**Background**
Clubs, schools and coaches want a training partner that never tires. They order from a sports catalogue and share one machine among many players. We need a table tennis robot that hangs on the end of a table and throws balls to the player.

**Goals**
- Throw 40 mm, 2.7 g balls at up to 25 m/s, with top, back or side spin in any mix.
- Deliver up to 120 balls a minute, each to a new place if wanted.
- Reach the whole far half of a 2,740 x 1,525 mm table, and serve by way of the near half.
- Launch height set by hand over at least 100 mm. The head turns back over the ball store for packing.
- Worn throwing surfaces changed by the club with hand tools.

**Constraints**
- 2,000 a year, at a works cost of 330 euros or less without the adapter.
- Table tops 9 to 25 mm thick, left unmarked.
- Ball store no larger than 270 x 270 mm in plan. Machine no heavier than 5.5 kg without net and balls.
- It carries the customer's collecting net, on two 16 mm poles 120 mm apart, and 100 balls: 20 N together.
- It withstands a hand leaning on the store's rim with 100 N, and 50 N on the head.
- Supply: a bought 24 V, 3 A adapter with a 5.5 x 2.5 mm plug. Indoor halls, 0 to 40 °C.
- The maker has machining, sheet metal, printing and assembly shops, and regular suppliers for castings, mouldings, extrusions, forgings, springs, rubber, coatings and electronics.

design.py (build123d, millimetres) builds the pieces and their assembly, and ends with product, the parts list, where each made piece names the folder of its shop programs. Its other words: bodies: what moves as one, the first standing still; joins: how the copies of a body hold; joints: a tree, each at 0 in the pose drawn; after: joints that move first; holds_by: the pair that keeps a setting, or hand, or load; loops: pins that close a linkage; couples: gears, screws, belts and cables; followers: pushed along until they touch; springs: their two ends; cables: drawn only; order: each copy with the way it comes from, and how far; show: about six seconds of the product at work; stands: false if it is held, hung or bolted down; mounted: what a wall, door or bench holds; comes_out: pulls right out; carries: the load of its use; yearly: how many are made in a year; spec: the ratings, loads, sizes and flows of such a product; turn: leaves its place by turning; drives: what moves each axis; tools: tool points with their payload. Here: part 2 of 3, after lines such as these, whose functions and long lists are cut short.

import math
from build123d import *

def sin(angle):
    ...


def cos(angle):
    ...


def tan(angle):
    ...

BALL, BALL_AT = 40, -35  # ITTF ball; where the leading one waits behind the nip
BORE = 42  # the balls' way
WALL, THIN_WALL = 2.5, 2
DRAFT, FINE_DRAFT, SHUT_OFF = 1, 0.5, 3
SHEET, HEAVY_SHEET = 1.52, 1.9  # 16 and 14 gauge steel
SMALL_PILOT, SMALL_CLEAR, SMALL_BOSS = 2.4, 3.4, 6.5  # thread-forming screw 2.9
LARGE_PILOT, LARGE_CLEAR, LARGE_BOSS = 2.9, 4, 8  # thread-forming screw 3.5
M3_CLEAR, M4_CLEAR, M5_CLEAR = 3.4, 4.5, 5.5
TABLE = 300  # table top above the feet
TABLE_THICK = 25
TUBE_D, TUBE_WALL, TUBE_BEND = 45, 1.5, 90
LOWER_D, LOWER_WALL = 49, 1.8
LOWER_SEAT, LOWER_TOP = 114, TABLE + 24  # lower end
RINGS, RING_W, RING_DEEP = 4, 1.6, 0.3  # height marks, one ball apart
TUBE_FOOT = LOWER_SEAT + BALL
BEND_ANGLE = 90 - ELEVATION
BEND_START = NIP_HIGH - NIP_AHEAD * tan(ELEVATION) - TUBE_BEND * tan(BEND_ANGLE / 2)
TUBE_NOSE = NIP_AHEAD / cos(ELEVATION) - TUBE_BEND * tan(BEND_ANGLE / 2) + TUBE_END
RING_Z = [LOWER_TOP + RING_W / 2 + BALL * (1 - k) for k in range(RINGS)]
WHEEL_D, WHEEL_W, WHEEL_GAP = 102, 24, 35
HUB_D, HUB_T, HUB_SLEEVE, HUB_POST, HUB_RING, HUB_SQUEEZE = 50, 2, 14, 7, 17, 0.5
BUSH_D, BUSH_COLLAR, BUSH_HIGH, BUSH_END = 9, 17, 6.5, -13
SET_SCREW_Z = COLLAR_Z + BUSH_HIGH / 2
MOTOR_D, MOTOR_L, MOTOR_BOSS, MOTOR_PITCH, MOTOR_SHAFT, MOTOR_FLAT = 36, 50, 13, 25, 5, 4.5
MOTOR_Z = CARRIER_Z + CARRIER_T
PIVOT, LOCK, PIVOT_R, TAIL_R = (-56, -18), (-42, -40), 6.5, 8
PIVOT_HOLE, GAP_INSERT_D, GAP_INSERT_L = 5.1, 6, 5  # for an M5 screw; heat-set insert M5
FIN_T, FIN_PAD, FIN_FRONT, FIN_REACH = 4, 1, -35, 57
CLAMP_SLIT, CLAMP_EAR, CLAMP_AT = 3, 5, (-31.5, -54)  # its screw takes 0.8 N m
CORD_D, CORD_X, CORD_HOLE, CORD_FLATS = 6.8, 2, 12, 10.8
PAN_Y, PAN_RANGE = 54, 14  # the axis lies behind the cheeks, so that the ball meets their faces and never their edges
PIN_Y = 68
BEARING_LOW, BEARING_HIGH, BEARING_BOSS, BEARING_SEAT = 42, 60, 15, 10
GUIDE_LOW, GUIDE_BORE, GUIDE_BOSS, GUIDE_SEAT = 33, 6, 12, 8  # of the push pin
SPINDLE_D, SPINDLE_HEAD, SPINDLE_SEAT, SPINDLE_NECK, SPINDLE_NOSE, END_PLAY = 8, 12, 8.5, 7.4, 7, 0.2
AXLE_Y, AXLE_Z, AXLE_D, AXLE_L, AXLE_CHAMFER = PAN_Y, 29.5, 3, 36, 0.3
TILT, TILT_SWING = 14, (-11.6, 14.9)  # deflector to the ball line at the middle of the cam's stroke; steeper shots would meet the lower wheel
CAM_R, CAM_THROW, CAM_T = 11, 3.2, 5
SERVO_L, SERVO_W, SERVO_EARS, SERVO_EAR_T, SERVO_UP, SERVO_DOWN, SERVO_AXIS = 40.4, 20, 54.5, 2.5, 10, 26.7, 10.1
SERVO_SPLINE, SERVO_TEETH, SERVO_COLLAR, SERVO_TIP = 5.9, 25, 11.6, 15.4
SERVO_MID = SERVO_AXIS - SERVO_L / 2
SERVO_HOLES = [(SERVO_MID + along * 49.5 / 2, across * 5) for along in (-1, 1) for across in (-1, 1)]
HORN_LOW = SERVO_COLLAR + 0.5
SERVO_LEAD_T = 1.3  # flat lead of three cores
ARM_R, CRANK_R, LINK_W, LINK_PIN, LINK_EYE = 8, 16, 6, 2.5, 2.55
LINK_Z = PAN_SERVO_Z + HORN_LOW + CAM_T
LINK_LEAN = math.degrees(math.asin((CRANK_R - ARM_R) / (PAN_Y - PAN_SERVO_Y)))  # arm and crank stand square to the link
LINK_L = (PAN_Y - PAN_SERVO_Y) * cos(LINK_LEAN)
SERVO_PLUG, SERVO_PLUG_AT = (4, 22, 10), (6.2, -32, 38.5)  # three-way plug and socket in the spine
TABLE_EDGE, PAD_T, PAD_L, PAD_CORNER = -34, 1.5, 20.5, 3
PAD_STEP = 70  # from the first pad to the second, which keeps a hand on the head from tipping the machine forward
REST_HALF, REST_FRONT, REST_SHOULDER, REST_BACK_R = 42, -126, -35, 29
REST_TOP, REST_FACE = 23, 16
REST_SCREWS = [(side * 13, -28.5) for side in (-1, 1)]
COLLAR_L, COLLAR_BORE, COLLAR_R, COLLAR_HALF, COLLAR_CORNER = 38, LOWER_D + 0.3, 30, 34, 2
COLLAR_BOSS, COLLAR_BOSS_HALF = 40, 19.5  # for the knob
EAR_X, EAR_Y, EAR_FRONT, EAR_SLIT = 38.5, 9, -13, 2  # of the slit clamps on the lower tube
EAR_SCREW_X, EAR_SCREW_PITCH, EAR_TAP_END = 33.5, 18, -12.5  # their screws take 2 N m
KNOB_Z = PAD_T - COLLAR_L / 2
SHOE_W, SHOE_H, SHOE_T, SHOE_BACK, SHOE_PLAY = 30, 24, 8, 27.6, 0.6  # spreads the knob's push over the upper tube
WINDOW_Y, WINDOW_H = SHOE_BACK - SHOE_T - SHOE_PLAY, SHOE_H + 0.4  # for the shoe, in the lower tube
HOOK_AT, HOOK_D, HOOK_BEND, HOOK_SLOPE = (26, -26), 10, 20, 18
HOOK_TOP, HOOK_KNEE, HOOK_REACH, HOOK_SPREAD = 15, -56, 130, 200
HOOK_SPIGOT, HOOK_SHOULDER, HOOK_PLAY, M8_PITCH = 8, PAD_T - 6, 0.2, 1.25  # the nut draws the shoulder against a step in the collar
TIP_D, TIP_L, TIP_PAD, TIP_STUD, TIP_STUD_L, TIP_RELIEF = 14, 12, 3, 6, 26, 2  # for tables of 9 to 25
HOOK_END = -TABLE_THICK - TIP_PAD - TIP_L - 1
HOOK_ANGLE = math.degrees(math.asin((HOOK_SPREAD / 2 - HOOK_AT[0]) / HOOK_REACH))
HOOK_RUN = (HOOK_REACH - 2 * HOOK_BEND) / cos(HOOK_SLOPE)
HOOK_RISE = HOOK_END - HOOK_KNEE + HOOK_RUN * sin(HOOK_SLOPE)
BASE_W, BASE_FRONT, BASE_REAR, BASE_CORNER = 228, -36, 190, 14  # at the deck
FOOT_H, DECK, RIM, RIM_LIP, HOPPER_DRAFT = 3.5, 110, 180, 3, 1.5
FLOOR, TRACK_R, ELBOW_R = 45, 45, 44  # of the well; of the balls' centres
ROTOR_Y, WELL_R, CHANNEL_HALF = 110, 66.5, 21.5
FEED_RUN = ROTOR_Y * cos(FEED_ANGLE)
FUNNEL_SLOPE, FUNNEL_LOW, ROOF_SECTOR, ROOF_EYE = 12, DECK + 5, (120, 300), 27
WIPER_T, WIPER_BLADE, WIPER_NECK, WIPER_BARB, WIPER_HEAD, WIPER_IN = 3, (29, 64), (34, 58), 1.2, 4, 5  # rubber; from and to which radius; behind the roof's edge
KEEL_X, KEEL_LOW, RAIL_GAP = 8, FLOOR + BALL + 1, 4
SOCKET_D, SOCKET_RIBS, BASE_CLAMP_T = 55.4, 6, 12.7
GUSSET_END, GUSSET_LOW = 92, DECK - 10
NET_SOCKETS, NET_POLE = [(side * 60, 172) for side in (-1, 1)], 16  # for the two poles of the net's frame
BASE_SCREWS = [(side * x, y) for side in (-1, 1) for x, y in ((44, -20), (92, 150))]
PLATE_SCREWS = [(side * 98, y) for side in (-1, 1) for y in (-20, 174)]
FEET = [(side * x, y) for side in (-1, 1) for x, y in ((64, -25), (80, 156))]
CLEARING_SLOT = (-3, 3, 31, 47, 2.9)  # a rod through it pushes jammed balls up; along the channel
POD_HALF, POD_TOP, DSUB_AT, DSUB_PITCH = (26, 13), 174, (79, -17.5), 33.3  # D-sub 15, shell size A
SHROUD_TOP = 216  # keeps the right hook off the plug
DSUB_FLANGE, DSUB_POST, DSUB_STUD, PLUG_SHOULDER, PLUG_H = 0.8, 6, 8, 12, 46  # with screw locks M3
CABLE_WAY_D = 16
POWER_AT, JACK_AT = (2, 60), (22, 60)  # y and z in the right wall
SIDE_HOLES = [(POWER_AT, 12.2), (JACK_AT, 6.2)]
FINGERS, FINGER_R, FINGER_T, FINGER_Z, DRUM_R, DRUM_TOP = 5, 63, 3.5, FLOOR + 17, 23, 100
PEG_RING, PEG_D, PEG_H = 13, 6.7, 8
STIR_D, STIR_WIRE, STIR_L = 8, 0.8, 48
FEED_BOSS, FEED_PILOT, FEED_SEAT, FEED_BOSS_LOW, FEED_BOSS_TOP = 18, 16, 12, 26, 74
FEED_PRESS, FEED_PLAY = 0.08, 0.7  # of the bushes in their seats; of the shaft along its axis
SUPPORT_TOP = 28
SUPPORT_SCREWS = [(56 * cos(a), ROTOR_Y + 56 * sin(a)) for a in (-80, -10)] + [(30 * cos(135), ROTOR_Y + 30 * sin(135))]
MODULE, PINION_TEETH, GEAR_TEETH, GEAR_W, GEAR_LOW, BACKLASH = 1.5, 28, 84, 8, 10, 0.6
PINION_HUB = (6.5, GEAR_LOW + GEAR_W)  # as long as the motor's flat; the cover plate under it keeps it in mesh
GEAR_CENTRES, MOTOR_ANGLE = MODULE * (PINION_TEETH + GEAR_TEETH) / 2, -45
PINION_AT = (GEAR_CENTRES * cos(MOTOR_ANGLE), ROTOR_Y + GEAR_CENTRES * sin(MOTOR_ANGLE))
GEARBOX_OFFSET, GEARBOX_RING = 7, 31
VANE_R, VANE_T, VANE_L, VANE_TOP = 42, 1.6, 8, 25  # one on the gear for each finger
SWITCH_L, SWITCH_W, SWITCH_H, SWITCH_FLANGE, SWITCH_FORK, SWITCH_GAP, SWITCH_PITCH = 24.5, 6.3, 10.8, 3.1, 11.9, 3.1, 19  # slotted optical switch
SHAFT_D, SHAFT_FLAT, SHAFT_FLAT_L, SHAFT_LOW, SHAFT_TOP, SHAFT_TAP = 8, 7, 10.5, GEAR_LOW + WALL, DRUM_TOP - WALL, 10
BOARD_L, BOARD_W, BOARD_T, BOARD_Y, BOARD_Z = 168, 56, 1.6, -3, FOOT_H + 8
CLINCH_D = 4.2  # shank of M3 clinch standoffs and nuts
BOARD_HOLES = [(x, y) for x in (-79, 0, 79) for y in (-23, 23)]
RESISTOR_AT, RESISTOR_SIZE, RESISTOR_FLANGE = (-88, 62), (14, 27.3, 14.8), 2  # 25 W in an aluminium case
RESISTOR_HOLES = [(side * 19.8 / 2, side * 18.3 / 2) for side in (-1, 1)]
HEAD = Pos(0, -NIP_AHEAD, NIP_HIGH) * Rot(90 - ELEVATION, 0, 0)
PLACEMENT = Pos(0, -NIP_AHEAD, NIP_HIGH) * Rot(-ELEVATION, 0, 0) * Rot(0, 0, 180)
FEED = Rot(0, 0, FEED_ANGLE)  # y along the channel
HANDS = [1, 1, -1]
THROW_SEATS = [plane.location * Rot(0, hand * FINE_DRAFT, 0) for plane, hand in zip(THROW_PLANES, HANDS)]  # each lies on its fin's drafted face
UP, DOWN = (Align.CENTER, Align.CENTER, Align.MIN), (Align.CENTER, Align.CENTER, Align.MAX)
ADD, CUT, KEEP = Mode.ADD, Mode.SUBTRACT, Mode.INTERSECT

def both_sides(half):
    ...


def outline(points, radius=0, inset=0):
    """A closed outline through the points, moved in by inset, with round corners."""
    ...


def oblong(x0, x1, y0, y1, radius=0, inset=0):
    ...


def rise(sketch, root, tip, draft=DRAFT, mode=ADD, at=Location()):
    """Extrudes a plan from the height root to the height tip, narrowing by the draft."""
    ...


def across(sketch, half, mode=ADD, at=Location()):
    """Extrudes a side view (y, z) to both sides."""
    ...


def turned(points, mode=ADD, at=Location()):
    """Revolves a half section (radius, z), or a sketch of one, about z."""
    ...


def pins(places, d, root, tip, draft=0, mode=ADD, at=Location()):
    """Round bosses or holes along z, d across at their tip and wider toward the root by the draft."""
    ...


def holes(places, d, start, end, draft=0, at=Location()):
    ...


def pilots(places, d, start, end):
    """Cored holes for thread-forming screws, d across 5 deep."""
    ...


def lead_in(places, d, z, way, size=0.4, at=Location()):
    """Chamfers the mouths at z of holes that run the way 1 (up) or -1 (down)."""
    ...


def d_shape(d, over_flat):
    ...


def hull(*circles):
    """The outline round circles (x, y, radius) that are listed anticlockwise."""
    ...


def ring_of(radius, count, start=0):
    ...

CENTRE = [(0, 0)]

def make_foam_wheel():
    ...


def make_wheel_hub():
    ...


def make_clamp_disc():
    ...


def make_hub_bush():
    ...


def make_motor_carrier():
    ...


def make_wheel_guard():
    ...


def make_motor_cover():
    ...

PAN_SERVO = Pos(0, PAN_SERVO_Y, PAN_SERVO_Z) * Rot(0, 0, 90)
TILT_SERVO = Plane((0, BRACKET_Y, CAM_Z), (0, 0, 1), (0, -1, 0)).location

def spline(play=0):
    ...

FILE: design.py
# Telescope
def make_upper_tube():
    with BuildPart() as tube:
        with BuildLine(Plane.YZ) as path:
            Line((0, TUBE_FOOT), (0, BEND_START))
            bend = JernArc((0, BEND_START), (0, 1), TUBE_BEND, BEND_ANGLE)
            PolarLine((-TUBE_BEND * (1 - cos(BEND_ANGLE)), BEND_START + TUBE_BEND * sin(BEND_ANGLE)), TUBE_NOSE, 90 + BEND_ANGLE)
        with BuildSketch(Plane.XY.offset(TUBE_FOOT)):
            Circle(TUBE_D / 2)
            Circle(TUBE_D / 2 - TUBE_WALL, mode=CUT)
        sweep(path=path.line)
        for z in RING_Z:
            turned(oblong(TUBE_D / 2 - RING_DEEP, TUBE_D, z - RING_W / 2, z + RING_W / 2), CUT)
    return tube.part


def rest_body(inset=0):
    """The rest block as a solid; with an inset, the room inside it."""
    back = REST_BACK_R - inset
    slope = [(REST_FRONT - 9, -9), (40, -9), (40, REST_TOP), (REST_SHOULDER, REST_TOP), (REST_FRONT - 9, REST_FACE - 9 * (REST_TOP - REST_FACE) / (REST_SHOULDER - REST_FRONT))]
    corner, half = 4 - inset, REST_HALF - 4
    with BuildPart() as body:
        rise(hull((0, 0, back), (-half, REST_SHOULDER, corner), (-half, REST_FRONT + 4, corner), (half, REST_FRONT + 4, corner), (half, REST_SHOULDER, corner)), PAD_T, REST_TOP + 1, 2)
        across(outline(slope, 0, inset), 50, KEEP)
    return body.part


def make_rest_block():
    with BuildPart() as block:
        add(rest_body())
        add(rest_body(WALL), mode=CUT)
        pins(CENTRE, LOWER_D + 4.8, REST_TOP - 1, PAD_T, DRAFT)
        for x, y in REST_SCREWS:  # bosses, joined to the sleeve
            rise(hull((x, y, LARGE_BOSS / 2), (x * 0.83, y * 0.83, LARGE_BOSS / 2 - 1.2)), REST_TOP - 1, PAD_T)
        rise(oblong(2 - REST_HALF, REST_HALF - 2, REST_SHOULDER - 2, REST_SHOULDER), REST_TOP - 2, PAD_T, FINE_DRAFT)
        with BuildPart():  # ribs over the pads
            for x in (-24, -8, 8, 24):
                rise(oblong(x - 1, x + 1, REST_FRONT + 1, REST_SHOULDER - 1), REST_TOP, PAD_T, FINE_DRAFT)
            for y in (REST_SHOULDER - PAD_L + 1, REST_SHOULDER - PAD_STEP - 1):
                rise(oblong(2 - REST_HALF, REST_HALF - 2, y - 1, y + 1), REST_TOP, PAD_T, FINE_DRAFT)
            add(rest_body(1), mode=KEEP)
        holes(CENTRE, LOWER_D + 0.2, PAD_T, REST_TOP, DRAFT)
        pilots(REST_SCREWS, LARGE_PILOT, PAD_T, REST_TOP - 5)
    return block.part


def make_rest_pad():
    with BuildPart() as pad:
        rise(oblong(0.5 - REST_HALF, REST_HALF - 0.5, REST_SHOULDER - PAD_L, REST_SHOULDER, PAD_CORNER), 0, PAD_T, 0)
    return pad.part


def make_lower_tube():
    with BuildPart() as tube:
        pins(CENTRE, LOWER_D, LOWER_SEAT, LOWER_TOP)
        holes(CENTRE, LOWER_D - 2 * LOWER_WALL, LOWER_SEAT, LOWER_TOP)
        across(oblong(WINDOW_Y, LOWER_D, -WINDOW_H / 2, WINDOW_H / 2), LOWER_D, CUT, Pos(0, 0, TABLE + KNOB_Z))
    return tube.part


def make_lock_shoe():
    with BuildPart() as shoe:
        rise(oblong(-SHOE_W / 2, SHOE_W / 2, SHOE_BACK - SHOE_T, SHOE_BACK), -SHOE_H / 2, SHOE_H / 2, 0)
        holes(CENTRE, TUBE_D, -SHOE_H / 2, SHOE_H / 2)
    return shoe.part


def collar_profile():
    """The hook collar's extruded section: a ring with a block in front, an ear on the right and a boss behind."""
    with BuildSketch() as profile:
        Circle(COLLAR_R)
        add(outline([(-COLLAR_HALF, TABLE_EDGE), (COLLAR_HALF, TABLE_EDGE), (COLLAR_HALF, -19), (EAR_X, EAR_FRONT), (EAR_X, EAR_Y), (-22, EAR_Y), (-COLLAR_HALF, -19)], COLLAR_CORNER))
        add(outline(both_sides([(COLLAR_BOSS_HALF, 0), (COLLAR_BOSS_HALF, SHOE_BACK + 5), (9, COLLAR_BOSS)]), COLLAR_CORNER))
        Circle(COLLAR_BORE / 2, mode=CUT)
        add(oblong(-SHOE_W / 2 - 0.4, SHOE_W / 2 + 0.4, 0, SHOE_BACK + SHOE_PLAY, 0.5), mode=CUT)  # channel for the shoe
    return profile.sketch


def from_behind(x, z):
    """A frame whose z points to the rear."""
    return Pos(x, 0, z) * Rot(-90, 0, 0)


EAR_SCREWS = {"collar": [KNOB_Z + side * EAR_SCREW_PITCH / 2 for side in (-1, 1)], "base": [BASE_CLAMP_T / 2]}


def ear_holes(heights):
    for z in heights:
        holes(CENTRE, M5_CLEAR, EAR_Y, 0, at=from_behind(EAR_SCREW_X, z))
        holes(CENTRE, 5, 0, EAR_TAP_END, at=from_behind(EAR_SCREW_X, z))  # M5
        holes(CENTRE, 4.2, 0, EAR_TAP_END - 2.5, at=from_behind(EAR_SCREW_X, z))


HOOK_SEATS = [(side * HOOK_AT[0], HOOK_AT[1]) for side in (-1, 1)]


def make_hook_collar():
    with BuildPart() as collar:
        rise(collar_profile(), PAD_T - COLLAR_L, PAD_T, 0)
        rise(oblong(0, EAR_X, -EAR_SLIT / 2, EAR_SLIT / 2), PAD_T - COLLAR_L, PAD_T, 0, CUT)
        ear_holes(EAR_SCREWS["collar"])
        holes(REST_SCREWS, LARGE_CLEAR, PAD_T - COLLAR_L, PAD_T)
        holes(HOOK_SEATS, HOOK_D + HOOK_PLAY, PAD_T - COLLAR_L, HOOK_SHOULDER)
        holes(HOOK_SEATS, HOOK_SPIGOT + HOOK_PLAY, HOOK_SHOULDER, PAD_T)
        holes(CENTRE, 8, 0, COLLAR_BOSS, at=from_behind(0, KNOB_Z))  # M8
    return collar.part


def base_clamp_plan():
    with BuildSketch() as plan:
        add(hull((0, 0, COLLAR_R), *[(x, y, 5.5) for x, y in REST_SCREWS]))
        add(oblong(0, EAR_X, EAR_FRONT, EAR_Y, COLLAR_CORNER))
        Circle(COLLAR_BORE / 2, mode=CUT)
        add(oblong(0, EAR_X, -EAR_SLIT / 2, EAR_SLIT / 2), mode=CUT)
    return plan.sketch


def make_base_clamp():
    """The base hangs under it, and it grips the lower tube."""
    with BuildPart() as clamp:
        extrude(base_clamp_plan(), BASE_CLAMP_T)
        ear_holes(EAR_SCREWS["base"])
        holes(REST_SCREWS, LARGE_CLEAR, 0, BASE_CLAMP_T)
    return clamp.part


def make_hook():
    with BuildPart() as hook:
        with BuildLine(Plane.YZ) as path:
            Line((0, HOOK_SHOULDER), (0, HOOK_KNEE))
            JernArc((0, HOOK_KNEE), (0, -1), HOOK_BEND, HOOK_SLOPE - 90)
            y, z = -HOOK_BEND * (1 - sin(HOOK_SLOPE)), HOOK_KNEE - HOOK_BEND * cos(HOOK_SLOPE)
            PolarLine((y, z), HOOK_RUN, 180 + HOOK_SLOPE)
            JernArc((y - HOOK_RUN * cos(HOOK_SLOPE), z - HOOK_RUN * sin(HOOK_SLOPE)), (-cos(HOOK_SLOPE), -sin(HOOK_SLOPE)), HOOK_BEND, -90 - HOOK_SLOPE)
            Line((-HOOK_REACH, HOOK_END - HOOK_RISE), (-HOOK_REACH, HOOK_END))
        with BuildSketch(Plane.XY.offset(HOOK_SHOULDER)):
            Circle(HOOK_D / 2)
        sweep(path=path.line)
        pins(CENTRE, HOOK_SPIGOT, HOOK_SHOULDER, HOOK_TOP)  # M8
        holes([(0, -HOOK_REACH)], TIP_STUD, HOOK_END, HOOK_END - TIP_STUD_L - 2)  # M6
        holes([(0, -HOOK_REACH)], TIP_STUD - 1, HOOK_END, HOOK_END - TIP_STUD_L - 5)
    return hook.part


def make_hook_tip():
    """A knurled head on a stud M6."""
    head, stud, end = TIP_D / 2, TIP_STUD / 2, -TIP_L - TIP_STUD_L
    with BuildPart() as tip:
        turned([(0, 0), (head, 0), (head, 0.5 - TIP_L), (head - 0.5, -TIP_L), (stud - 0.7, -TIP_L), (stud - 0.7, -TIP_L - TIP_RELIEF), (stud, -TIP_L - TIP_RELIEF),
                (stud, end + 0.7), (stud - 0.7, end), (0, end)])
    return tip.part


# Base
def base_plan(inset=0):
    return oblong(-BASE_W / 2 + inset, BASE_W / 2 - inset, BASE_FRONT + inset, BASE_REAR - inset, BASE_CORNER - inset)


ROTOR = [(0, ROTOR_Y)]
SKIRT_FLARE = (DECK - FOOT_H) * tan(DRAFT)


def side_socket(y, z):
    """A frame on the outside of the base's right wall."""
    return Plane((BASE_W / 2 + (DECK - z) * tan(DRAFT), y, z), (0, 1, 0), (cos(DRAFT), 0, sin(DRAFT))).location


def ball_way(wall=0):
    """The rotor's well, the channel and the ramp up to the tube; with a wall, their outside."""
    ramp, half = DECK - FLOOR + wall, CHANNEL_HALF + wall + (DECK - FLOOR) * tan(DRAFT)
    with BuildSketch() as side:
        with Locations((ELBOW_R, DECK)):
            Circle(ramp)
            Rectangle(FEED_RUN - ELBOW_R - 8, ramp, align=(Align.MIN, Align.MAX))
    with BuildPart() as way:
        rise(oblong(-half, half, -40, FEED_RUN), DECK, FLOOR - wall - 1, at=FEED)
        across(side.sketch, 40, KEEP, FEED)
        pins(ROTOR, 2 * (WELL_R + wall + 0.2), DECK, FLOOR - wall, DRAFT)
    return way.part


def lower_body_top():
    """All that is open to the top of the lower body."""
    with BuildPart() as room:
        add(ball_way())
        holes(ROTOR, FEED_BOSS, FLOOR, FEED_BOSS_TOP, DRAFT)
        rise(oblong(CHANNEL_HALF - 2.7, CHANNEL_HALF + 0.2, ELBOW_R - 12, FEED_RUN, 1), FLOOR - 1, FINGER_Z - RAIL_GAP, mode=CUT, at=FEED)  # lower stripper rail
        pins(PLATE_SCREWS, 7.5, DECK, FOOT_H + 14, DRAFT)
        pins(ROTOR, FEED_SEAT - FEED_PRESS, FEED_BOSS_TOP, FEED_BOSS_TOP - 6.5)
        pins(ROTOR, FEED_SEAT - 1.2, FEED_BOSS_TOP - 6.5, FEED_BOSS_LOW + 6.5, FINE_DRAFT)
        pins(ROTOR, FEED_SEAT - 0.2, FEED_BOSS_TOP, FEED_BOSS_TOP - 0.6, 45)
    return room.part


def lower_body_block():
    with BuildPart() as block:
        rise(base_plan(-SKIRT_FLARE), FOOT_H, DECK)
    return block.part


def make_base_lower_body(drilled=True):
    under = DECK - WALL
    with BuildPart() as body:
        add(lower_body_block())
        rise(base_plan(WALL - SKIRT_FLARE), FOOT_H, under, mode=CUT)
        add(ball_way(WALL))
        rise(base_plan(WALL + 0.3), DECK, DECK + 2)  # lip that centres the upper body
        rise(base_plan(WALL + 2.3), DECK + 2, DECK, mode=CUT)
        pins(PLATE_SCREWS, 7.5 + 2 * WALL, under, FOOT_H + 11.5, DRAFT)
        pins(PLATE_SCREWS, LARGE_BOSS, FOOT_H + 11.5, FOOT_H + SHEET, DRAFT)
        pins(BASE_SCREWS, LARGE_BOSS - 0.5, under, DECK - 12, DRAFT)
        pins(SUPPORT_SCREWS, LARGE_BOSS - 0.5, FLOOR - WALL, SUPPORT_TOP, DRAFT)
        pins(ROTOR, FEED_BOSS, FLOOR - WALL, SUPPORT_TOP, FINE_DRAFT)
        pins(ROTOR, FEED_PILOT, SUPPORT_TOP, FEED_BOSS_LOW)
        add(lower_body_top(), mode=CUT)
        holes(ROTOR, FEED_SEAT - FEED_PRESS, FEED_BOSS_LOW, FEED_BOSS_LOW + 6.5)
        lead_in(ROTOR, FEED_SEAT, FEED_BOSS_LOW, 1)
        pilots(PLATE_SCREWS, LARGE_PILOT, FOOT_H + SHEET, FOOT_H + 14)
        pilots(BASE_SCREWS, LARGE_PILOT, DECK, DECK - 12)
        pilots(SUPPORT_SCREWS, LARGE_PILOT, SUPPORT_TOP, FLOOR - WALL)
        holes([DSUB_AT], CABLE_WAY_D, under, DECK)
        rise(oblong(*CLEARING_SLOT), FLOOR - WALL, FLOOR + 3, 0, CUT, FEED)
        if drilled:
            for place, d in SIDE_HOLES:
                holes(CENTRE, d, 1, -WALL - 1, at=side_socket(*place))
    return body.part


def funnel_z(r):
    """Height of the hopper's floor at a distance from the rotor's axis."""
    return FUNNEL_LOW + (r - WELL_R) * tan(FUNNEL_SLOPE)


def funnel(drop, way):
    """All that lies above (way 1) or below (-1) the hopper's conical floor, lowered by drop."""
    heights = [funnel_z(r) - drop for r in (5, 220)]
    with BuildPart() as cone:
        turned([(0, heights[0]), (5, heights[0]), (220, heights[1]), (220, DECK + way * 100), (0, DECK + way * 100)], at=Pos(0, ROTOR_Y, 0))
    return cone.part


HOPPER_FLARE = (RIM - DECK) * tan(HOPPER_DRAFT)
ROTOR_FRAME = Pos(0, ROTOR_Y, 0) * FEED
WIPERS = [ROTOR_FRAME * Rot(0, 0, angle) * Pos(0, side * WIPER_IN, 0) for angle, side in zip(ROOF_SECTOR, (1, -1))]  # x outward
DSUB_SCREWS = [(DSUB_AT[0] + side * DSUB_PITCH / 2, DSUB_AT[1]) for side in (-1, 1)]


def pod_plan(inset=0):
    """The tower that lifts the head socket over the balls."""
    (x, y), (long, wide) = DSUB_AT, POD_HALF
    return oblong(x - long, x + long, y - wide, y + wide, 7 - inset, inset)


def shroud():
    """A wall round the front and the ends of the plug."""
    inset, (_, y), (_, wide) = (POD_TOP - DECK) * tan(DRAFT), DSUB_AT, POD_HALF
    with BuildPart() as wall:
        rise(pod_plan(inset), POD_TOP, SHROUD_TOP, FINE_DRAFT)
        rise(pod_plan(inset + WALL - 0.3), SHROUD_TOP, POD_TOP, FINE_DRAFT, CUT)
        across(outline([(y - wide, POD_TOP), (y + wide / 2, POD_TOP), (y - wide / 3, SHROUD_TOP), (y - wide, SHROUD_TOP)]), BASE_W, KEEP)
    return wall.part


def hopper_room():
    """All that is open to the top of the upper body."""
    with BuildPart() as room:
        rise(base_plan(WALL - HOPPER_FLARE), RIM, DECK - 20, HOPPER_DRAFT)
        add(funnel(0, 1), mode=KEEP)
        rise(pod_plan(), DECK, POD_TOP, mode=CUT)
        add(shroud(), mode=CUT)
        holes(CENTRE, SOCKET_D, DECK, RIM, FINE_DRAFT)
        holes(REST_SCREWS, LARGE_BOSS + 0.5, DECK, RIM, FINE_DRAFT)  # for the base clamp's screws
        for x, y in REST_SCREWS:  # ties to the front wall
            rise(oblong(x - 1.4, x + 1.4, 2 * BASE_FRONT, y), DECK, RIM - 4, FINE_DRAFT, CUT)
        with BuildPart(mode=CUT):  # gussets behind the socket, over the keel
            for x in (-KEEL_X, KEEL_X):
                rise(oblong(x - 1.5, x + 1.5, 10, GUSSET_END + 20), GUSSET_LOW, RIM, FINE_DRAFT, at=FEED)
            across(outline([(0, GUSSET_LOW), (GUSSET_END, GUSSET_LOW), (SOCKET_D / 2, RIM - 4), (0, RIM - 4)]), 20, KEEP, FEED)
        holes(NET_SOCKETS, NET_POLE + 0.3 + 2 * WALL, DECK, RIM, FINE_DRAFT)
        for x, y in NET_SOCKETS:  # ties to the rear wall
            rise(oblong(x - 1.4, x + 1.4, y, BASE_REAR + 9), DECK, RIM - 4, FINE_DRAFT, CUT)
        pins(NET_SOCKETS, NET_POLE + 0.3, RIM, DECK + WALL, FINE_DRAFT)
        pins(BASE_SCREWS, 9, RIM, DECK + WALL, DRAFT)
        with BuildPart():  # the lower tube's socket, with ribs that hold it upright
            pins(CENTRE, LOWER_D + 0.3, RIM, LOWER_SEAT, FINE_DRAFT)
            holes(ring_of(LOWER_D / 2 + 1.02, SOCKET_RIBS), 2, LOWER_SEAT, RIM - 2)
            pins(CENTRE, BORE, LOWER_SEAT, DECK + 1.5, DRAFT)
    return room.part


def make_base_upper_body():
    with BuildPart() as under:  # the room under the floor
        rise(base_plan(WALL - 20 * tan(FINE_DRAFT)), DECK - 20, RIM, FINE_DRAFT)
        add(funnel(WALL, -1), mode=KEEP)
        rise(pod_plan(WALL), DECK, POD_TOP - WALL)
        pins(REST_SCREWS, 4, DECK, RIM - 17, FINE_DRAFT)
        holes(NET_SOCKETS, NET_POLE + 0.3 + 2 * WALL, RIM, DECK, FINE_DRAFT)
        holes(CENTRE, SOCKET_D, POD_TOP, DECK, FINE_DRAFT)
        holes(BASE_SCREWS, 9 + 2 * WALL, POD_TOP - 25, DECK, DRAFT)
        pins(CENTRE, BORE, DECK, DECK + 1.5, 45)
    with BuildSketch() as keel:  # ceiling of the channel and inside of the elbow
        with Locations((ELBOW_R, DECK)):
            Circle(DECK - KEEL_LOW)
        Polygon((ELBOW_R, KEEL_LOW), (FEED_RUN + 13, KEEL_LOW), (FEED_RUN + 13, DECK + 20), (ELBOW_R, DECK + 20), align=None)
    with BuildPart() as guides:
        for x in (-KEEL_X, KEEL_X):
            rise(oblong(x - 1.3, x + 1.3, 0, FEED_RUN + 20), DECK + 15, KEEL_LOW - 1, FINE_DRAFT, at=FEED)
        across(keel.sketch, 20, KEEP, FEED)
        rise(oblong(CHANNEL_HALF - 0.6, CHANNEL_HALF + 2.4, ELBOW_R - 1, FEED_RUN - 12.5, 1), DECK + 15, FINGER_Z + FINGER_T + RAIL_GAP, FINE_DRAFT, at=FEED)  # upper stripper rail
        add(funnel(1, -1), mode=KEEP)
    with BuildSketch() as mouth:
        Circle(WELL_R - 0.5)
        Polygon((0, 0), *[(150 * cos(a), 150 * sin(a)) for a in (ROOF_SECTOR[0], sum(ROOF_SECTOR) / 2, ROOF_SECTOR[1])], align=None, mode=CUT)
        Circle(ROOF_EYE)
    with BuildPart() as body:
        rise(base_plan(-HOPPER_FLARE), RIM, DECK, HOPPER_DRAFT)
        rise(base_plan(-HOPPER_FLARE - RIM_LIP), RIM, RIM - WALL)
        pins(ROTOR, 2 * WELL_R, DECK, DECK - 15)
        add(under.part, mode=CUT)
        add(guides.part)
        add(hopper_room(), mode=CUT)
        add(shroud())
        rise(mouth.sketch, DECK - 15, FUNNEL_LOW + 1, 0, CUT, ROTOR_FRAME)
        for place in WIPERS:
            rise(oblong(*WIPER_NECK, -WIPER_T / 2, WIPER_T / 2), DECK - 15, FUNNEL_LOW + 1, 0, CUT, place)
        holes(BASE_SCREWS, LARGE_CLEAR, DECK, DECK + WALL)
        pilots(REST_SCREWS, LARGE_PILOT, RIM, RIM - 14.5)
        holes(DSUB_SCREWS, 3.2, POD_TOP, POD_TOP - WALL)
        rise(oblong(-13.9, 13.9, -5.6, 5.6, 2), POD_TOP - WALL, POD_TOP, 0, CUT, Pos(*DSUB_AT))
    return body.part


def wiper_outline():
    """Blade, neck and barbed head (radius, height); the shoulders follow the roof's slope."""
    (inner, outer), (near, far), low = WIPER_BLADE, WIPER_NECK, KEEL_LOW + 0.5
    under, over = [lambda r, up=up: (r, funnel_z(math.hypot(r, WIPER_IN)) + up) for up in (-WALL - 0.1, 0.1)]
    barbs = [[over(edge), over(edge + side * WIPER_BARB), (edge - side, over(edge)[1] + WIPER_HEAD)] for edge, side in ((far - 0.1, 1), (near + 0.1, -1))]
    return [(inner, low), (outer, low), under(outer), under(far - 0.1), *barbs[0], *barbs[1][::-1], under(near + 0.1), under(inner)]


def make_wiper():
    """Sweeps a second layer of balls off the rotor, and gives way at 2 N to one that has dropped only half into its pocket."""
    with BuildPart() as wiper:
        rise(outline(wiper_outline()), 0, WIPER_T, 0)
    return wiper.part


STANDOFFS = [(x, BOARD_Y + y) for x, y in BOARD_HOLES]
RESISTOR_SCREWS = [(RESISTOR_AT[0] + x, RESISTOR_AT[1] + y) for x, y in RESISTOR_HOLES]


def cover_plate_plan():
    with BuildSketch() as plan:
        add(base_plan(WALL + 0.6 - SKIRT_FLARE))
        with Locations(*PLATE_SCREWS):
            Circle(LARGE_CLEAR / 2 + 0.25, mode=CUT)
        with Locations(*STANDOFFS, *RESISTOR_SCREWS):
            Circle(CLINCH_D / 2, mode=CUT)
        add(FEED * oblong(*CLEARING_SLOT), mode=CUT)
        with Locations((0, BOARD_Y), (0, ROTOR_Y - 35)):  # vents
            with GridLocations(14, 1, 10, 1):
                SlotOverall(30, 3, rotation=90, mode=CUT)
    return plan.sketch


def make_cover_plate():
    with BuildPart() as plate:
        extrude(cover_plate_plan(), SHEET)
    return plate.part


GEARBOX = Pos(*PINION_AT, SUPPORT_TOP) * Rot(0, 0, MOTOR_ANGLE - 90) * Rot(180, 0, 0)
GEARBOX_HOLES = [(x, y - GEARBOX_OFFSET) for x, y in ring_of(GEARBOX_RING / 2, 3, 30)]
FEEDER = Pos(0, ROTOR_Y, 0) * Rot(0, 0, MOTOR_ANGLE)
SWITCH_HOLES = ring_of(SWITCH_PITCH / 2, 2)


def motor_support_plan():
    flat = lambda x, y: tuple((GEARBOX * Pos(x, y)).position)[:2]
    front, side, rear = SUPPORT_SCREWS
    with BuildSketch() as plan:
        add(hull((*flat(0, -GEARBOX_OFFSET), 21), (*side, 8), (*rear, 14), (*front, 8)))
        for places, d in ((ROTOR, FEED_PILOT + 0.15), (SUPPORT_SCREWS, LARGE_CLEAR), ([PINION_AT], 12.3), ([flat(*p) for p in GEARBOX_HOLES], M3_CLEAR)):
            with Locations(*places):
                Circle(d / 2, mode=CUT)
        with Locations(FEEDER * Pos(VANE_R, 0)):  # for the index switch
            Rectangle(SWITCH_FORK + 0.4, SWITCH_W + 0.4, mode=CUT)
            with Locations(*SWITCH_HOLES):
                Circle(SMALL_PILOT / 2, mode=CUT)
    return plan.sketch


def make_motor_support():
    with BuildPart() as plate:
        extrude(motor_support_plan(), SHEET)
    return plate.part


def make_power_board():
    with BuildPart() as board:
        with BuildSketch():
            Rectangle(BOARD_L, BOARD_W)
            with Locations(*BOARD_HOLES):
                Circle(1.6, mode=CUT)
        extrude(amount=BOARD_T)
    return board.part


# Feeder
def gear_outline(teeth, start=0):
    """Involute teeth, 20 degrees, the first at the angle start."""
    pitch = MODULE * teeth / 2
    base, root, tip = pitch * cos(20), pitch - 1.25 * MODULE, pitch + MODULE
    involute = lambda r: math.degrees(math.tan(math.acos(min(base / r, 1))) - math.acos(min(base / r, 1)))
    half = lambda r: 90 / teeth - math.degrees(BACKLASH / 4 / pitch) + involute(pitch) - involute(r)
    spot = lambda r, angle: (r * cos(angle), r * sin(angle))
    edges = []
    for k in range(teeth):
        middle = start + 360 * k / teeth
        rising, falling = [[spot(r, middle + side * half(r)) for r in (root, pitch, tip)[::-side]] for side in (-1, 1)]
        edges += [Edge.make_three_point_arc(*rising), Edge.make_line(rising[-1], falling[0]), Edge.make_three_point_arc(*falling),
                  Edge.make_line(falling[-1], spot(root, middle + 360 / teeth - half(root)))]
    return Face(Wire(edges))


def gear_blank(teeth, start, hub_d, hub_low, hub_top):
    """Teeth, rim, a web in the middle, and a hub."""
    top, web, rim = GEAR_LOW + GEAR_W, GEAR_LOW + GEAR_W / 2, MODULE * (teeth - 2.5) - 6
    rise(gear_outline(teeth, start), GEAR_LOW, top, 0)
    for face, floor, end in ((GEAR_LOW, web - WALL / 2, hub_low), (top, web + WALL / 2, hub_top)):
        holes(CENTRE, rim, face, floor, DRAFT)
        pins(CENTRE, hub_d, floor, end, DRAFT)


def make_feed_gear():
    top = FEED_BOSS_LOW - 2 - FEED_PLAY
    with BuildPart() as gear:
        gear_blank(GEAR_TEETH, 0, 14, GEAR_LOW, top)
        for angle in range(0, 360, 60):
            rise(oblong(5, MODULE * (GEAR_TEETH / 2 - 1.25) - 2, -0.9, 0.9), GEAR_LOW + GEAR_W / 2, GEAR_LOW + GEAR_W - 0.5, at=Rot(0, 0, angle))
        for k in range(FINGERS):
            rise(oblong(VANE_R - VANE_T / 2, VANE_R + VANE_T / 2, -VANE_L / 2, VANE_L / 2), GEAR_LOW + GEAR_W / 2, VANE_TOP, at=Rot(0, 0, 360 * k / FINGERS))
        holes(CENTRE, SHAFT_D + 0.15, top, SHAFT_LOW + SHAFT_FLAT_L - 0.5, FINE_DRAFT)
        rise(d_shape(SHAFT_D + 0.02, SHAFT_FLAT + 0.02), SHAFT_LOW + SHAFT_FLAT_L, SHAFT_LOW, 0, CUT)
        holes(CENTRE, M4_CLEAR, GEAR_LOW, SHAFT_LOW)
    return gear.part


def make_feed_pinion():
    with BuildPart() as pinion:
        gear_blank(PINION_TEETH, 180 / PINION_TEETH, 12, *PINION_HUB)
        rise(d_shape(5.92, 5.44), *PINION_HUB, 0, CUT)  # pressed on the 6 mm D shaft
    return pinion.part


def make_feed_shaft():
    r = SHAFT_D / 2 - 0.02
    with BuildPart() as shaft:
        turned([(0, SHAFT_LOW), (r - 0.4, SHAFT_LOW), (r, SHAFT_LOW + 0.4), (r, SHAFT_TOP - 0.4), (r - 0.4, SHAFT_TOP), (0, SHAFT_TOP)])
        for end, way in ((SHAFT_LOW, 1), (SHAFT_TOP, -1)):
            rise(oblong(-SHAFT_D, SHAFT_D, SHAFT_FLAT - SHAFT_D / 2, SHAFT_D), end, end + way * SHAFT_FLAT_L, 0, CUT)
            holes(CENTRE, 4, end, end + way * SHAFT_TAP)  # M4
            holes(CENTRE, 3.3, end, end + way * (SHAFT_TAP + 3))
    return shaft.part


def rotor_room():
    with BuildPart() as room:
        pins(CENTRE, 2 * (DRUM_R - WALL) - 1.3, FINGER_Z, SHAFT_TOP, DRAFT)
        pins(ring_of(PEG_RING, 3), 2.6, SHAFT_TOP, DRUM_TOP + PEG_H - 2, DRAFT)
    return room.part


def make_feed_rotor():
    hub_low = FEED_BOSS_TOP + 2 + END_PLAY / 2
    with BuildPart() as rotor:
        pins(CENTRE, 2 * DRUM_R - 1.3, FINGER_Z, DRUM_TOP, DRAFT)
        fillet(rotor.edges().group_by(Axis.Z)[-1], 3)
        for k in range(FINGERS):
            rise(hull((DRUM_R - 6, 0, 7.5), (FINGER_R - 3.5, 0, 3.5)), FINGER_Z, FINGER_Z + FINGER_T, at=Rot(0, 0, 360 * k / FINGERS))
        pins(ring_of(PEG_RING, 3), PEG_D, DRUM_TOP, DRUM_TOP + PEG_H)
        chamfer(rotor.edges().group_by(Axis.Z)[-1], 0.6)
        add(rotor_room(), mode=CUT)
        pins(CENTRE, 13.5, SHAFT_TOP, hub_low, FINE_DRAFT)
        for angle in (60, 180, 300):
            rise(oblong(5, DRUM_R - 1.5, -1, 1), SHAFT_TOP, hub_low + 4, FINE_DRAFT, at=Rot(0, 0, angle))
        holes(CENTRE, SHAFT_D + 0.15, hub_low, SHAFT_TOP - SHAFT_FLAT_L + 0.5, FINE_DRAFT)
        rise(d_shape(SHAFT_D + 0.11, SHAFT_FLAT + 0.11), SHAFT_TOP - SHAFT_FLAT_L, SHAFT_TOP, FINE_DRAFT, CUT)  # the screw draws it tight
        holes(CENTRE, M4_CLEAR, SHAFT_TOP, DRUM_TOP)
    return rotor.part


def make_stirring_spring():
    with BuildPart() as spring:
        pins(CENTRE, STIR_D, 0, STIR_L)
        holes(CENTRE, STIR_D - 2 * STIR_WIRE, 0, STIR_L)
    return spring.part


# Bought parts
def make_ball():
    with BuildPart() as ball:
        Sphere(BALL / 2)
    return ball.part


MOTOR_HOLES = ring_of(MOTOR_PITCH / 2, 2)
MOTOR_LEAD = (0, -MOTOR_D / 2 - 1.5, MOTOR_Z + MOTOR_L - 12)

def make_throw_motor():
    end = MOTOR_Z + MOTOR_L
    with BuildPart() as motor:
        pins(CENTRE, MOTOR_D, MOTOR_Z, end)
        chamfer(motor.edges().filter_by(GeomType.CIRCLE), 0.8)
        pins(CENTRE, MOTOR_BOSS, MOTOR_Z - 2, end + 2)  # bearing housings
        with Locations(MOTOR_LEAD):
            Box(7, 4, 5)  # keyed socket of the three phases
        holes(CENTRE, MOTOR_SHAFT + 0.1, MOTOR_Z - 2, end)
        holes(MOTOR_HOLES, 3, MOTOR_Z, MOTOR_Z + 6)
    return motor.part


def make_throw_shaft():
    with BuildPart() as shaft:
        pins(CENTRE, MOTOR_SHAFT - 0.02, BUSH_END - 1, MOTOR_Z + MOTOR_L - 0.1)
        chamfer(shaft.edges().group_by(Axis.Z)[0], 0.4)
        rise(oblong(-3, 3, MOTOR_FLAT - MOTOR_SHAFT / 2, 3), SET_SCREW_Z - 3, SET_SCREW_Z + 3, 0, CUT)
    return shaft.part


SERVO_LEAD = (SERVO_AXIS, 0, 4 - SERVO_DOWN)


def make_servo():
    with BuildPart() as case:
        rise(oblong(SERVO_AXIS - SERVO_L, SERVO_AXIS, -SERVO_W / 2, SERVO_W / 2, 1), -SERVO_DOWN, SERVO_UP, 0)
        rise(oblong(SERVO_MID - SERVO_EARS / 2, SERVO_MID + SERVO_EARS / 2, -SERVO_W / 2, SERVO_W / 2, 1.6), 0, SERVO_EAR_T, 0)
        holes(SERVO_HOLES, 4.4, 0, SERVO_EAR_T)
        pins(CENTRE, 13, SERVO_UP, SERVO_COLLAR)
        pins([(-8, 0)], 10, SERVO_UP, SERVO_COLLAR)
        holes(CENTRE, SERVO_SPLINE + 0.4, SERVO_COLLAR, SERVO_COLLAR - 2)
        with Locations(SERVO_LEAD):
            Box(3, 4.5, 1.9, mode=CUT)  # where the lead comes out
    return case.part


def make_servo_plug():
    with BuildPart() as plug:
        Box(*SERVO_PLUG)
        chamfer(plug.edges().filter_by(Axis.Y).group_by(Axis.Z)[-1], 0.6)  # its key
        Cylinder(SERVO_LEAD_T / 2 + 0.05, SERVO_PLUG[1], rotation=(90, 0, 0), mode=CUT)
    return plug.part


def make_servo_output():
    with BuildPart() as output:
        pins(CENTRE, SERVO_SPLINE + 0.1, SERVO_COLLAR - 2, SERVO_COLLAR)
        rise(spline(), SERVO_COLLAR, SERVO_TIP, 0)
        holes(CENTRE, 3, SERVO_TIP, SERVO_TIP - 5)
    return output.part


GEARBOX_D, GEARBOX_L, GEARBOX_CAN, GEARBOX_CAN_L, ENCODER_L = 37, 24, 34.5, 30.8, 13
GEARBOX_PLUG = (0, -GEARBOX_OFFSET - 11, -GEARBOX_L - GEARBOX_CAN_L - 9.5)


def make_feed_motor():
    end, middle = -GEARBOX_L - GEARBOX_CAN_L, [(0, -GEARBOX_OFFSET)]
    with BuildPart() as motor:
        pins(middle, GEARBOX_D, 0, -GEARBOX_L)
        pins(middle, GEARBOX_CAN, -GEARBOX_L, end)
        pins(middle, 14, end, end - ENCODER_L)  # the encoder's magnet
        pins(middle, GEARBOX_CAN - 2, end - 2.5, end - 4.1)  # and its board
        with Locations(GEARBOX_PLUG):
            Box(15, 6, 7, align=UP)  # plug for six wires
        pins(CENTRE, 12, 0, 6)
        holes(CENTRE, 6.06, 6, -6)
        holes(GEARBOX_HOLES, 3, 0, -3)
    return motor.part


def make_feed_motor_shaft():
    with BuildPart() as shaft:
        pins(CENTRE, 6, -5.9, 21)
        chamfer(shaft.edges().group_by(Axis.Z)[-1], 0.5)
        rise(oblong(-3, 3, 2.5, 4), 9, 21, 0, CUT)
    return shaft.part


def make_flanged_bush(bore, outside, length, flange, thick):
    with BuildPart() as bush:
        pins(CENTRE, outside, 0, thick - length)
        chamfer(bush.edges().group_by(Axis.Z)[0], 0.4)
        pins(CENTRE, flange, 0, thick)
        holes(CENTRE, bore, thick, -length)
    return bush.part


KNOB_D, KNOB_H, KNOB_HUB, KNOB_STUD = 40, 26, 14, 16  # DIN 6336


def make_lock_knob():
    with BuildPart() as knob:
        with BuildSketch(Plane.XY.offset(KNOB_H / 2)) as star:
            Circle(KNOB_D / 2)
            with PolarLocations(KNOB_D * 0.56, 7):
                Circle(KNOB_D * 0.15, mode=CUT)
            fillet(star.vertices(), 2.4)
        extrude(amount=KNOB_H / 2)
        fillet(knob.edges().group_by(Axis.Z)[-1], 1.2)
        pins(CENTRE, KNOB_HUB, 0, KNOB_H / 2)
        holes(CENTRE, 9, 0, 15)
    return knob.part


def make_lock_stud():
    with BuildPart() as stud:
        pins(CENTRE, 8, 0, -KNOB_STUD)
        chamfer(stud.edges().group_by(Axis.Z)[0], 0.75)
        pins(CENTRE, 9, 0, 15)
    return stud.part


def make_cord_bushing():
    with BuildPart() as bushing:
        turned([(0, 6.4), (6.9, 6.4), (7.5, 5.6), (7.5, 0), (5.9, 0), (5.9, -2.5), (6.5, -2.5), (5.1, -9.6), (0, -9.6)])
        for side in (-1, 1):
            rise(oblong(-9, 9, side * (CORD_FLATS / 2 - 0.1), side * 9), 0, -10, 0, CUT)
            rise(oblong(-9, 9, side * (CORD_FLATS / 2 + 1.2), side * 9), 0, 7, 0, CUT)
        holes(CENTRE, CORD_D, -10, 7)
        rise(oblong(-9, 9, -0.15, 0.15), 0, -10, 0, CUT)  # split between the halves
    return bushing.part


def make_power_socket():
    with BuildPart() as socket:
        pins(CENTRE, 12, 0, -14)
        pins(CENTRE, 13.8, 0, 2)
        holes(CENTRE, 6.3, 2, -8)
        pins(CENTRE, 2.45, -8, 1)
        with Locations(*[(0, y, -14) for y in (-4, 0, 4)]):
            Box(2.2, 0.4, 4.5, align=DOWN)  # solder tags
    return socket.part


def make_control_jack():
    with BuildPart() as jack:
        rise(oblong(-4.5, 4.5, -6, 4.5, 0.5), 0, -10, 0)
        pins(CENTRE, 6, 0, 4.5)
        holes(CENTRE, 3.6, 4.5, -9.5)
        with Locations((-2.8, 3.6, -10), (2.8, 3.6, -10), (0, -5.4, -10)):
            Box(1.2, 0.3, 3.5, align=DOWN)  # solder tags
    return jack.part


def d_sub_shell(grow=0):
    return outline(both_sides([(11.3, -3.95), (12.5, 3.95)]), 2 + grow, -grow)


def make_head_socket():
    with BuildPart() as socket:
        rise(oblong(-19.6, 19.6, -6.25, 6.25, 1), 0, DSUB_FLANGE, 0)
        rise(d_sub_shell(), DSUB_FLANGE, DSUB_FLANGE + 6, 0)
        rise(oblong(-13.7, 13.7, -5.3, 5.3, 2), 0, -4, 0)
        holes(ring_of(DSUB_PITCH / 2, 2), 3.1, 0, DSUB_FLANGE)
        pins([(2.74 * (k - 3.5), 1.42) for k in range(8)] + [(2.74 * (k - 3), -1.42) for k in range(7)], 1.5, -4, -8)  # solder cups
    return socket.part


def make_head_plug():
    face, shoulder = DSUB_FLANGE + DSUB_POST, DSUB_FLANGE + DSUB_POST + PLUG_SHOULDER
    with BuildPart() as plug:
        rise(d_sub_shell(0.5), DSUB_FLANGE + 0.5, face, 0)
        rise(d_sub_shell(-0.015), DSUB_FLANGE, face, 0, CUT)
        across(outline(both_sides([(20, face), (20, shoulder), (12.5, shoulder), (8, PLUG_H - 6), (6, PLUG_H)]), 0.5), 7.5, at=Rot(0, 0, 90))
        holes(ring_of(DSUB_PITCH / 2, 2), 3.2, face, shoulder)
    return plug.part


def make_lock_post():
    with BuildPart() as post:
        rise(hexagon(5.5), 0, DSUB_POST, 0)
        pins(CENTRE, 3, 0, -DSUB_STUD)
        holes(CENTRE, 3, DSUB_POST, 1.5)
    return post.part


def make_index_switch():
    """Its fork hangs under its flange."""
    with BuildPart() as switch:
        rise(oblong(-SWITCH_L / 2, SWITCH_L / 2, -SWITCH_W / 2, SWITCH_W / 2, 3), 0, SWITCH_FLANGE, 0)
        rise(oblong(-SWITCH_FORK / 2, SWITCH_FORK / 2, -SWITCH_W / 2, SWITCH_W / 2), 0, SWITCH_FLANGE - SWITCH_H, 0)
        rise(oblong(-SWITCH_GAP / 2, SWITCH_GAP / 2, -SWITCH_W, SWITCH_W), 0, -SWITCH_H, 0, CUT)
        holes(SWITCH_HOLES, 3.3, 0, SWITCH_FLANGE)
    return switch.part


def make_brake_resistor():
    wide, long, high = RESISTOR_SIZE
    with BuildPart() as resistor:
        rise(oblong(-wide / 2, wide / 2, -long / 2, long / 2), 0, high, 0)
        chamfer(resistor.edges().filter_by(Axis.Y).group_by(Axis.Z)[-1], 3)
        for side in (-1, 1):
            rise(oblong(0, side * wide, side * 4.6, side * long / 2), 0, RESISTOR_FLANGE, 0)
        holes(RESISTOR_HOLES, 3.2, 0, RESISTOR_FLANGE)
        pins(CENTRE, 2, -long / 2 - 10, long / 2 + 10, at=from_behind(0, high / 2))  # solder tags
    return resistor.part


def make_foot(d, sole, high):
    with BuildPart() as foot:
        turned([(0, 0), (d / 2, 0), (sole / 2, -high), (0, -high)])
    return foot.part


def hexagon(across_flats):
    with BuildSketch() as sketch:
        RegularPolygon(across_flats / 2, 6, major_radius=False)
    return sketch.sketch


def make_pan_screw(d, length, head, high, point=0):
    """Pan head with a cross recess; with a point, it forms its own thread."""
    tip = [(0.3, -length), (d / 2, point - length)] if point else [(d / 2 - 0.35, -length), (d / 2, 0.35 - length)]
    with BuildPart() as screw:
        turned([(0, -length), *tip, (d / 2, 0), (head / 2, 0), (head / 2, high / 2), (head / 3, high), (0, high)])
        with Locations((0, 0, high)):
            for angle in (0, 90):
                Box(head / 2, head / 8, high * 0.6, rotation=(0, 0, angle), align=DOWN, mode=CUT)
    return screw.part


def make_socket_screw(d, length, head, high, key, crown=None):
    """Cap head, or a button head that narrows to its crown."""
    side = [(head / 2, 0.35), (head / 2 - 0.5, high * 0.45), (crown / 2, high)] if crown else [(head / 2, high * 0.9), (head / 2 - high * 0.1, high)]
    with BuildPart() as screw:
        turned([(0, -length), (d * 0.38, -length), (d / 2, d * 0.12 - length), (d / 2, 0), (head / 2, 0), *side, (0, high)])
        rise(hexagon(key), high, high * 0.42, 0, CUT)
    return screw.part


def make_set_screw():
    with BuildPart() as screw:
        turned([(0, -6), (1.55, -6), (2, -5.5), (2, 0), (0, 0)])
        rise(hexagon(2), 0, -2.3, 0, CUT)
    return screw.part


def make_nut(d, flats, high, collar=0):
    with BuildPart() as nut:
        rise(hexagon(flats), 0, high, 0)
        turned([(0, 0), (flats / 2, 0), (flats * 0.6, flats * 0.07), (flats * 0.6, high - flats * 0.07), (flats / 2, high), (0, high)], KEEP)
        if collar:
            pins(CENTRE, flats * 0.8, high, high + collar, 20)
        holes(CENTRE, d, 0, high + collar)
    return nut.part


def make_ring(bore, outside, high):
    with BuildPart() as ring:
        pins(CENTRE, outside, 0, high)
        holes(CENTRE, bore, 0, high)
    return ring.part


def make_insert(d, outside, length):
    with BuildPart() as insert:
        pins(CENTRE, outside, 0, -length)
        holes(CENTRE, d, 0, -length)
    return insert.part


def make_clinch_nut():
    with BuildPart() as nut:
        pins(CENTRE, 6.3, 0, 1.5)
        pins(CENTRE, CLINCH_D, 0, -0.9)
        holes(CENTRE, 3, -0.9, 1.5)
    return nut.part


def make_link_pin():
    with BuildPart() as pin:
        turned([(0, -6), (0.95, -6), (LINK_PIN / 2, -5.25), (LINK_PIN / 2, 0), (2.2, 0), (1.9, 0.8), (1, 1.35), (0, 1.5)])
    return pin.part


# Where the pieces stand
FLIP = Rot(180, 0, 0)
UNITS = [HEAD * seat for seat in THROW_SEATS]
PIVOTS, LOCKS = [[unit * Pos(hand * x, y) for unit, hand in zip(UNITS, HANDS)] for x, y in (PIVOT, LOCK)]
PIVOT_FIN = FIN_T + 2 * (FIN_FRONT - PIVOT[0]) * tan(FINE_DRAFT) + 0.04  # the fin's thickness there
DISC_Z = HUB_SQUEEZE - WHEEL_W / 2
CLAMP = HEAD * Pos(0, *CLAMP_AT) * Rot(0, -90, 0)
CLAMP_FACE = CLAMP_SLIT / 2 + CLAMP_EAR + 0.06
PAN = PLACEMENT * Pos(0, PAN_Y, 0)
AXLE = PLACEMENT * Pos(0, AXLE_Y, AXLE_Z)
DEFLECTOR = AXLE * Rot(-TILT, 0, 0)
PUSH_PIN = PLACEMENT * Pos(0, PIN_Y, 0)
SERVOS = [PLACEMENT * PAN_SERVO, PLACEMENT * TILT_SERVO]
OUTPUTS = [SERVOS[0] * Rot(0, 0, -LINK_LEAN), SERVOS[1] * Rot(0, 0, 90)]  # both in mid-stroke
CRANK = PAN * Rot(0, 0, -LINK_LEAN)
TILT_FRONTS, TILT_BACKS = [[SERVOS[1] * Pos(x, y) * face for x, y in SERVO_HOLES] for face in (Pos(0, 0, SERVO_EAR_T), Pos(0, 0, -HEAVY_SHEET) * FLIP)]
LINK_ENDS = [OUTPUTS[0] * Pos(0, -ARM_R, HORN_LOW + CAM_T), CRANK * Pos(CRANK_R, 0, LINK_Z)]
LINK = LINK_ENDS[1] * Rot(0, 0, 90) * Pos(-LINK_L / 2, 0, 0.1)
HANGER, BASE_CLAMP = Pos(0, 0, TABLE), Pos(0, 0, RIM)
HOOKS = [HANGER * Pos(side * HOOK_AT[0], HOOK_AT[1]) * Rot(0, 0, side * HOOK_ANGLE) for side in (-1, 1)]
TIPS = [hook * Pos(0, -HOOK_REACH, -TABLE_THICK - TIP_PAD) for hook in HOOKS]
EARS = [place * from_behind(EAR_SCREW_X, z) * Pos(0, 0, EAR_Y) for place, clamp in ((BASE_CLAMP, "base"), (HANGER, "collar")) for z in EAR_SCREWS[clamp]]
KNOB = HANGER * from_behind(0, KNOB_Z) * Pos(0, 0, SHOE_BACK + KNOB_STUD)
SWITCH = FEEDER * Pos(VANE_R, 0, SUPPORT_TOP)
RESISTOR = Pos(*RESISTOR_AT, FOOT_H + SHEET)
POWER_SOCKET, JACK = side_socket(*POWER_AT), side_socket(*JACK_AT)
DSUB = Pos(*DSUB_AT, POD_TOP)
BOARD = Pos(0, BOARD_Y, BOARD_Z)

if __name__ == "__main__":
    wheel, hub, disc, bush = make_foam_wheel(), make_wheel_hub(), make_clamp_disc(), make_hub_bush()
    carrier, guard, motor_cover = make_motor_carrier(), make_wheel_guard(), make_motor_cover()
    motor, motor_shaft, servo, servo_output = make_throw_motor(), make_throw_shaft(), make_servo(), make_servo_output()
    hook, tip, stirrer, wiper, foot, tip_pad = make_hook(), make_hook_tip(), make_stirring_spring(), make_wiper(), make_foot(16, 13.6, FOOT_H), make_foot(TIP_D, 11.8, TIP_PAD)
    pan_bush, feed_bush = make_flanged_bush(SPINDLE_D, BEARING_SEAT, 7.5, 15, 1), make_flanged_bush(SHAFT_D, FEED_SEAT, 8, 16, 2)
    pin_bush, clinch_nut, lock_post = make_flanged_bush(GUIDE_BORE, GUIDE_SEAT, 8, 12, 1), make_clinch_nut(), make_lock_post()
    tapping_6, tapping_9, tapping_13 = [make_pan_screw(2.9, length, 5.5, 2.4, 2.3) for length in (6.5, 9.5, 13)]
    large_tapping_13, large_tapping_25, large_tapping_45 = [make_pan_screw(3.5, length, 6.6, 2.9, 2.8) for length in (13, 25, 45)]
    m3_4, m3_6, m3_8, m3_10, m3_16 = [make_pan_screw(3, length, 5.6, 2.4) for length in (4, 6, 8, 10, 16)]
    button_12, m5_20 = make_socket_screw(4, 12, 7.6, 2.2, 2.5, 3.1), make_socket_screw(5, 20, 8.5, 5, 4)
    m4_20, m5_12, m5_16, set_screw = make_socket_screw(4, 20, 7, 4, 3), make_socket_screw(5, 12, 8.5, 5, 4), make_socket_screw(5, 16, 9.5, 2.75, 3, 3.8), make_set_screw()
    m4_nut, m3_lock, m4_lock, m5_lock, m8_lock = make_nut(4, 7, 3.2), make_nut(3, 5.5, 2.4, 1.6), make_nut(4, 7, 3.2, 1.8), make_nut(5, 8, 4.7, 1.5), make_nut(8, 13, 6.8, 2.4)
    wave_washer, m5_insert, servo_plug, rest_pad = make_ring(8.4, 16, 0.5), make_insert(5, GAP_INSERT_D, GAP_INSERT_L), make_servo_plug(), make_rest_pad()
    m5_washer, m8_washer, standoff, link_pin = make_ring(5.3, 10, 1), make_ring(8.4, 16, 1.6), make_ring(3, CLINCH_D, 8), make_link_pin()
    assembly = Compound(children=[
        Pos() * make_base_lower_body(),  # Base lower body-1
        Pos() * make_base_upper_body(),  # Base upper body-1
        *[place * Rot(90, 0, 0) * Pos(0, 0, -WIPER_T / 2) * wiper for place in WIPERS],  # Wiper
        *[Pos(x, y, DECK + WALL) * large_tapping_13 for x, y in BASE_SCREWS],  # Base screw
        Pos(0, 0, FOOT_H) * make_cover_plate(),  # Cover plate-1
        *[Pos(x, y, FOOT_H) * FLIP * large_tapping_13 for x, y in PLATE_SCREWS],  # Plate screw
        *[Pos(x, y, FOOT_H) * foot for x, y in FEET],  # Foot
        *[Pos(x, y, FOOT_H) * standoff for x, y in STANDOFFS],  # Standoff
        BOARD * make_power_board(),  # Power board-1
        *[BOARD * Pos(x, y, BOARD_T) * m3_6 for x, y in BOARD_HOLES],  # Board screw
        RESISTOR * make_brake_resistor(),  # Brake resistor-1
        *[Pos(x, y, FOOT_H) * FLIP * clinch_nut for x, y in RESISTOR_SCREWS],  # Resistor nut
        *[RESISTOR * Pos(x, y, RESISTOR_FLANGE) * m3_6 for x, y in RESISTOR_HOLES],  # Resistor screw
        POWER_SOCKET * make_power_socket(),  # Power socket-1
        POWER_SOCKET * Pos(0, 0, -WALL) * FLIP * make_nut(12, 14, 2),  # Power socket nut-1
        JACK * Pos(0, 0, -WALL) * make_control_jack(),  # Control jack-1
        JACK * make_nut(6, 8, 2),  # Control jack nut-1
        DSUB * make_head_socket(),  # Head socket-1
        *[Pos(x, y, POD_TOP + DSUB_FLANGE) * Rot(0, 0, 30) * lock_post for x, y in DSUB_SCREWS],  # Lock post
        *[Pos(x, y, POD_TOP - WALL) * FLIP * Rot(0, 0, 30) * m3_lock for x, y in DSUB_SCREWS],  # Lock post nut
        DSUB * make_head_plug(),  # Head plug-1
        *[Pos(x, y, POD_TOP + DSUB_FLANGE + DSUB_POST + PLUG_SHOULDER) * m3_16 for x, y in DSUB_SCREWS],  # Plug screw
        Pos(0, 0, SUPPORT_TOP - SHEET) * make_motor_support(),  # Motor support-1
        *[Pos(x, y, SUPPORT_TOP - SHEET) * FLIP * large_tapping_13 for x, y in SUPPORT_SCREWS],  # Support screw
        SWITCH * make_index_switch(),  # Index switch-1
        *[SWITCH * Pos(x, y, SWITCH_FLANGE) * tapping_6 for x, y in SWITCH_HOLES],  # Index switch screw
        GEARBOX * make_feed_motor(),  # Feed motor-1
        GEARBOX * make_feed_motor_shaft(),  # Feed motor shaft-1
        *[GEARBOX * Pos(x, y, SHEET) * m3_4 for x, y in GEARBOX_HOLES],  # Feed motor screw, thread lock
        Pos(*PINION_AT) * Rot(0, 0, MOTOR_ANGLE + 90) * make_feed_pinion(),  # Feed pinion-1
        *[place * feed_bush for place in (Pos(0, ROTOR_Y, FEED_BOSS_TOP), Pos(0, ROTOR_Y, FEED_BOSS_LOW) * FLIP)],  # Feed bush
        FEEDER * make_feed_shaft(),  # Feed shaft-1
        FEEDER * make_feed_gear(),  # Feed gear-1
        FEEDER * make_feed_rotor(),  # Feed rotor-1
        *[FEEDER * place * button_12 for place in (Pos(0, 0, DRUM_TOP), Pos(0, 0, GEAR_LOW) * FLIP)],  # Shaft screw, thread lock
        *[FEEDER * Pos(x, y, DRUM_TOP) * stirrer for x, y in ring_of(PEG_RING, 3)],  # Stirring spring
        Pos() * make_lower_tube(),  # Lower tube-1
        BASE_CLAMP * make_base_clamp(),  # Base clamp-1
        *[BASE_CLAMP * Pos(x, y, BASE_CLAMP_T) * large_tapping_25 for x, y in REST_SCREWS],  # Base clamp screw
        HANGER * make_hook_collar(),  # Hook collar-1
        *[place * m5_20 for place in EARS],  # Ear screw, thread lock
        HANGER * Pos(0, 0, KNOB_Z) * make_lock_shoe(),  # Lock shoe-1
        *[place * hook for place in HOOKS],  # Hook
        *[place * Pos(0, 0, PAD_T) * wave_washer for place in HOOKS],  # Hook spring washer
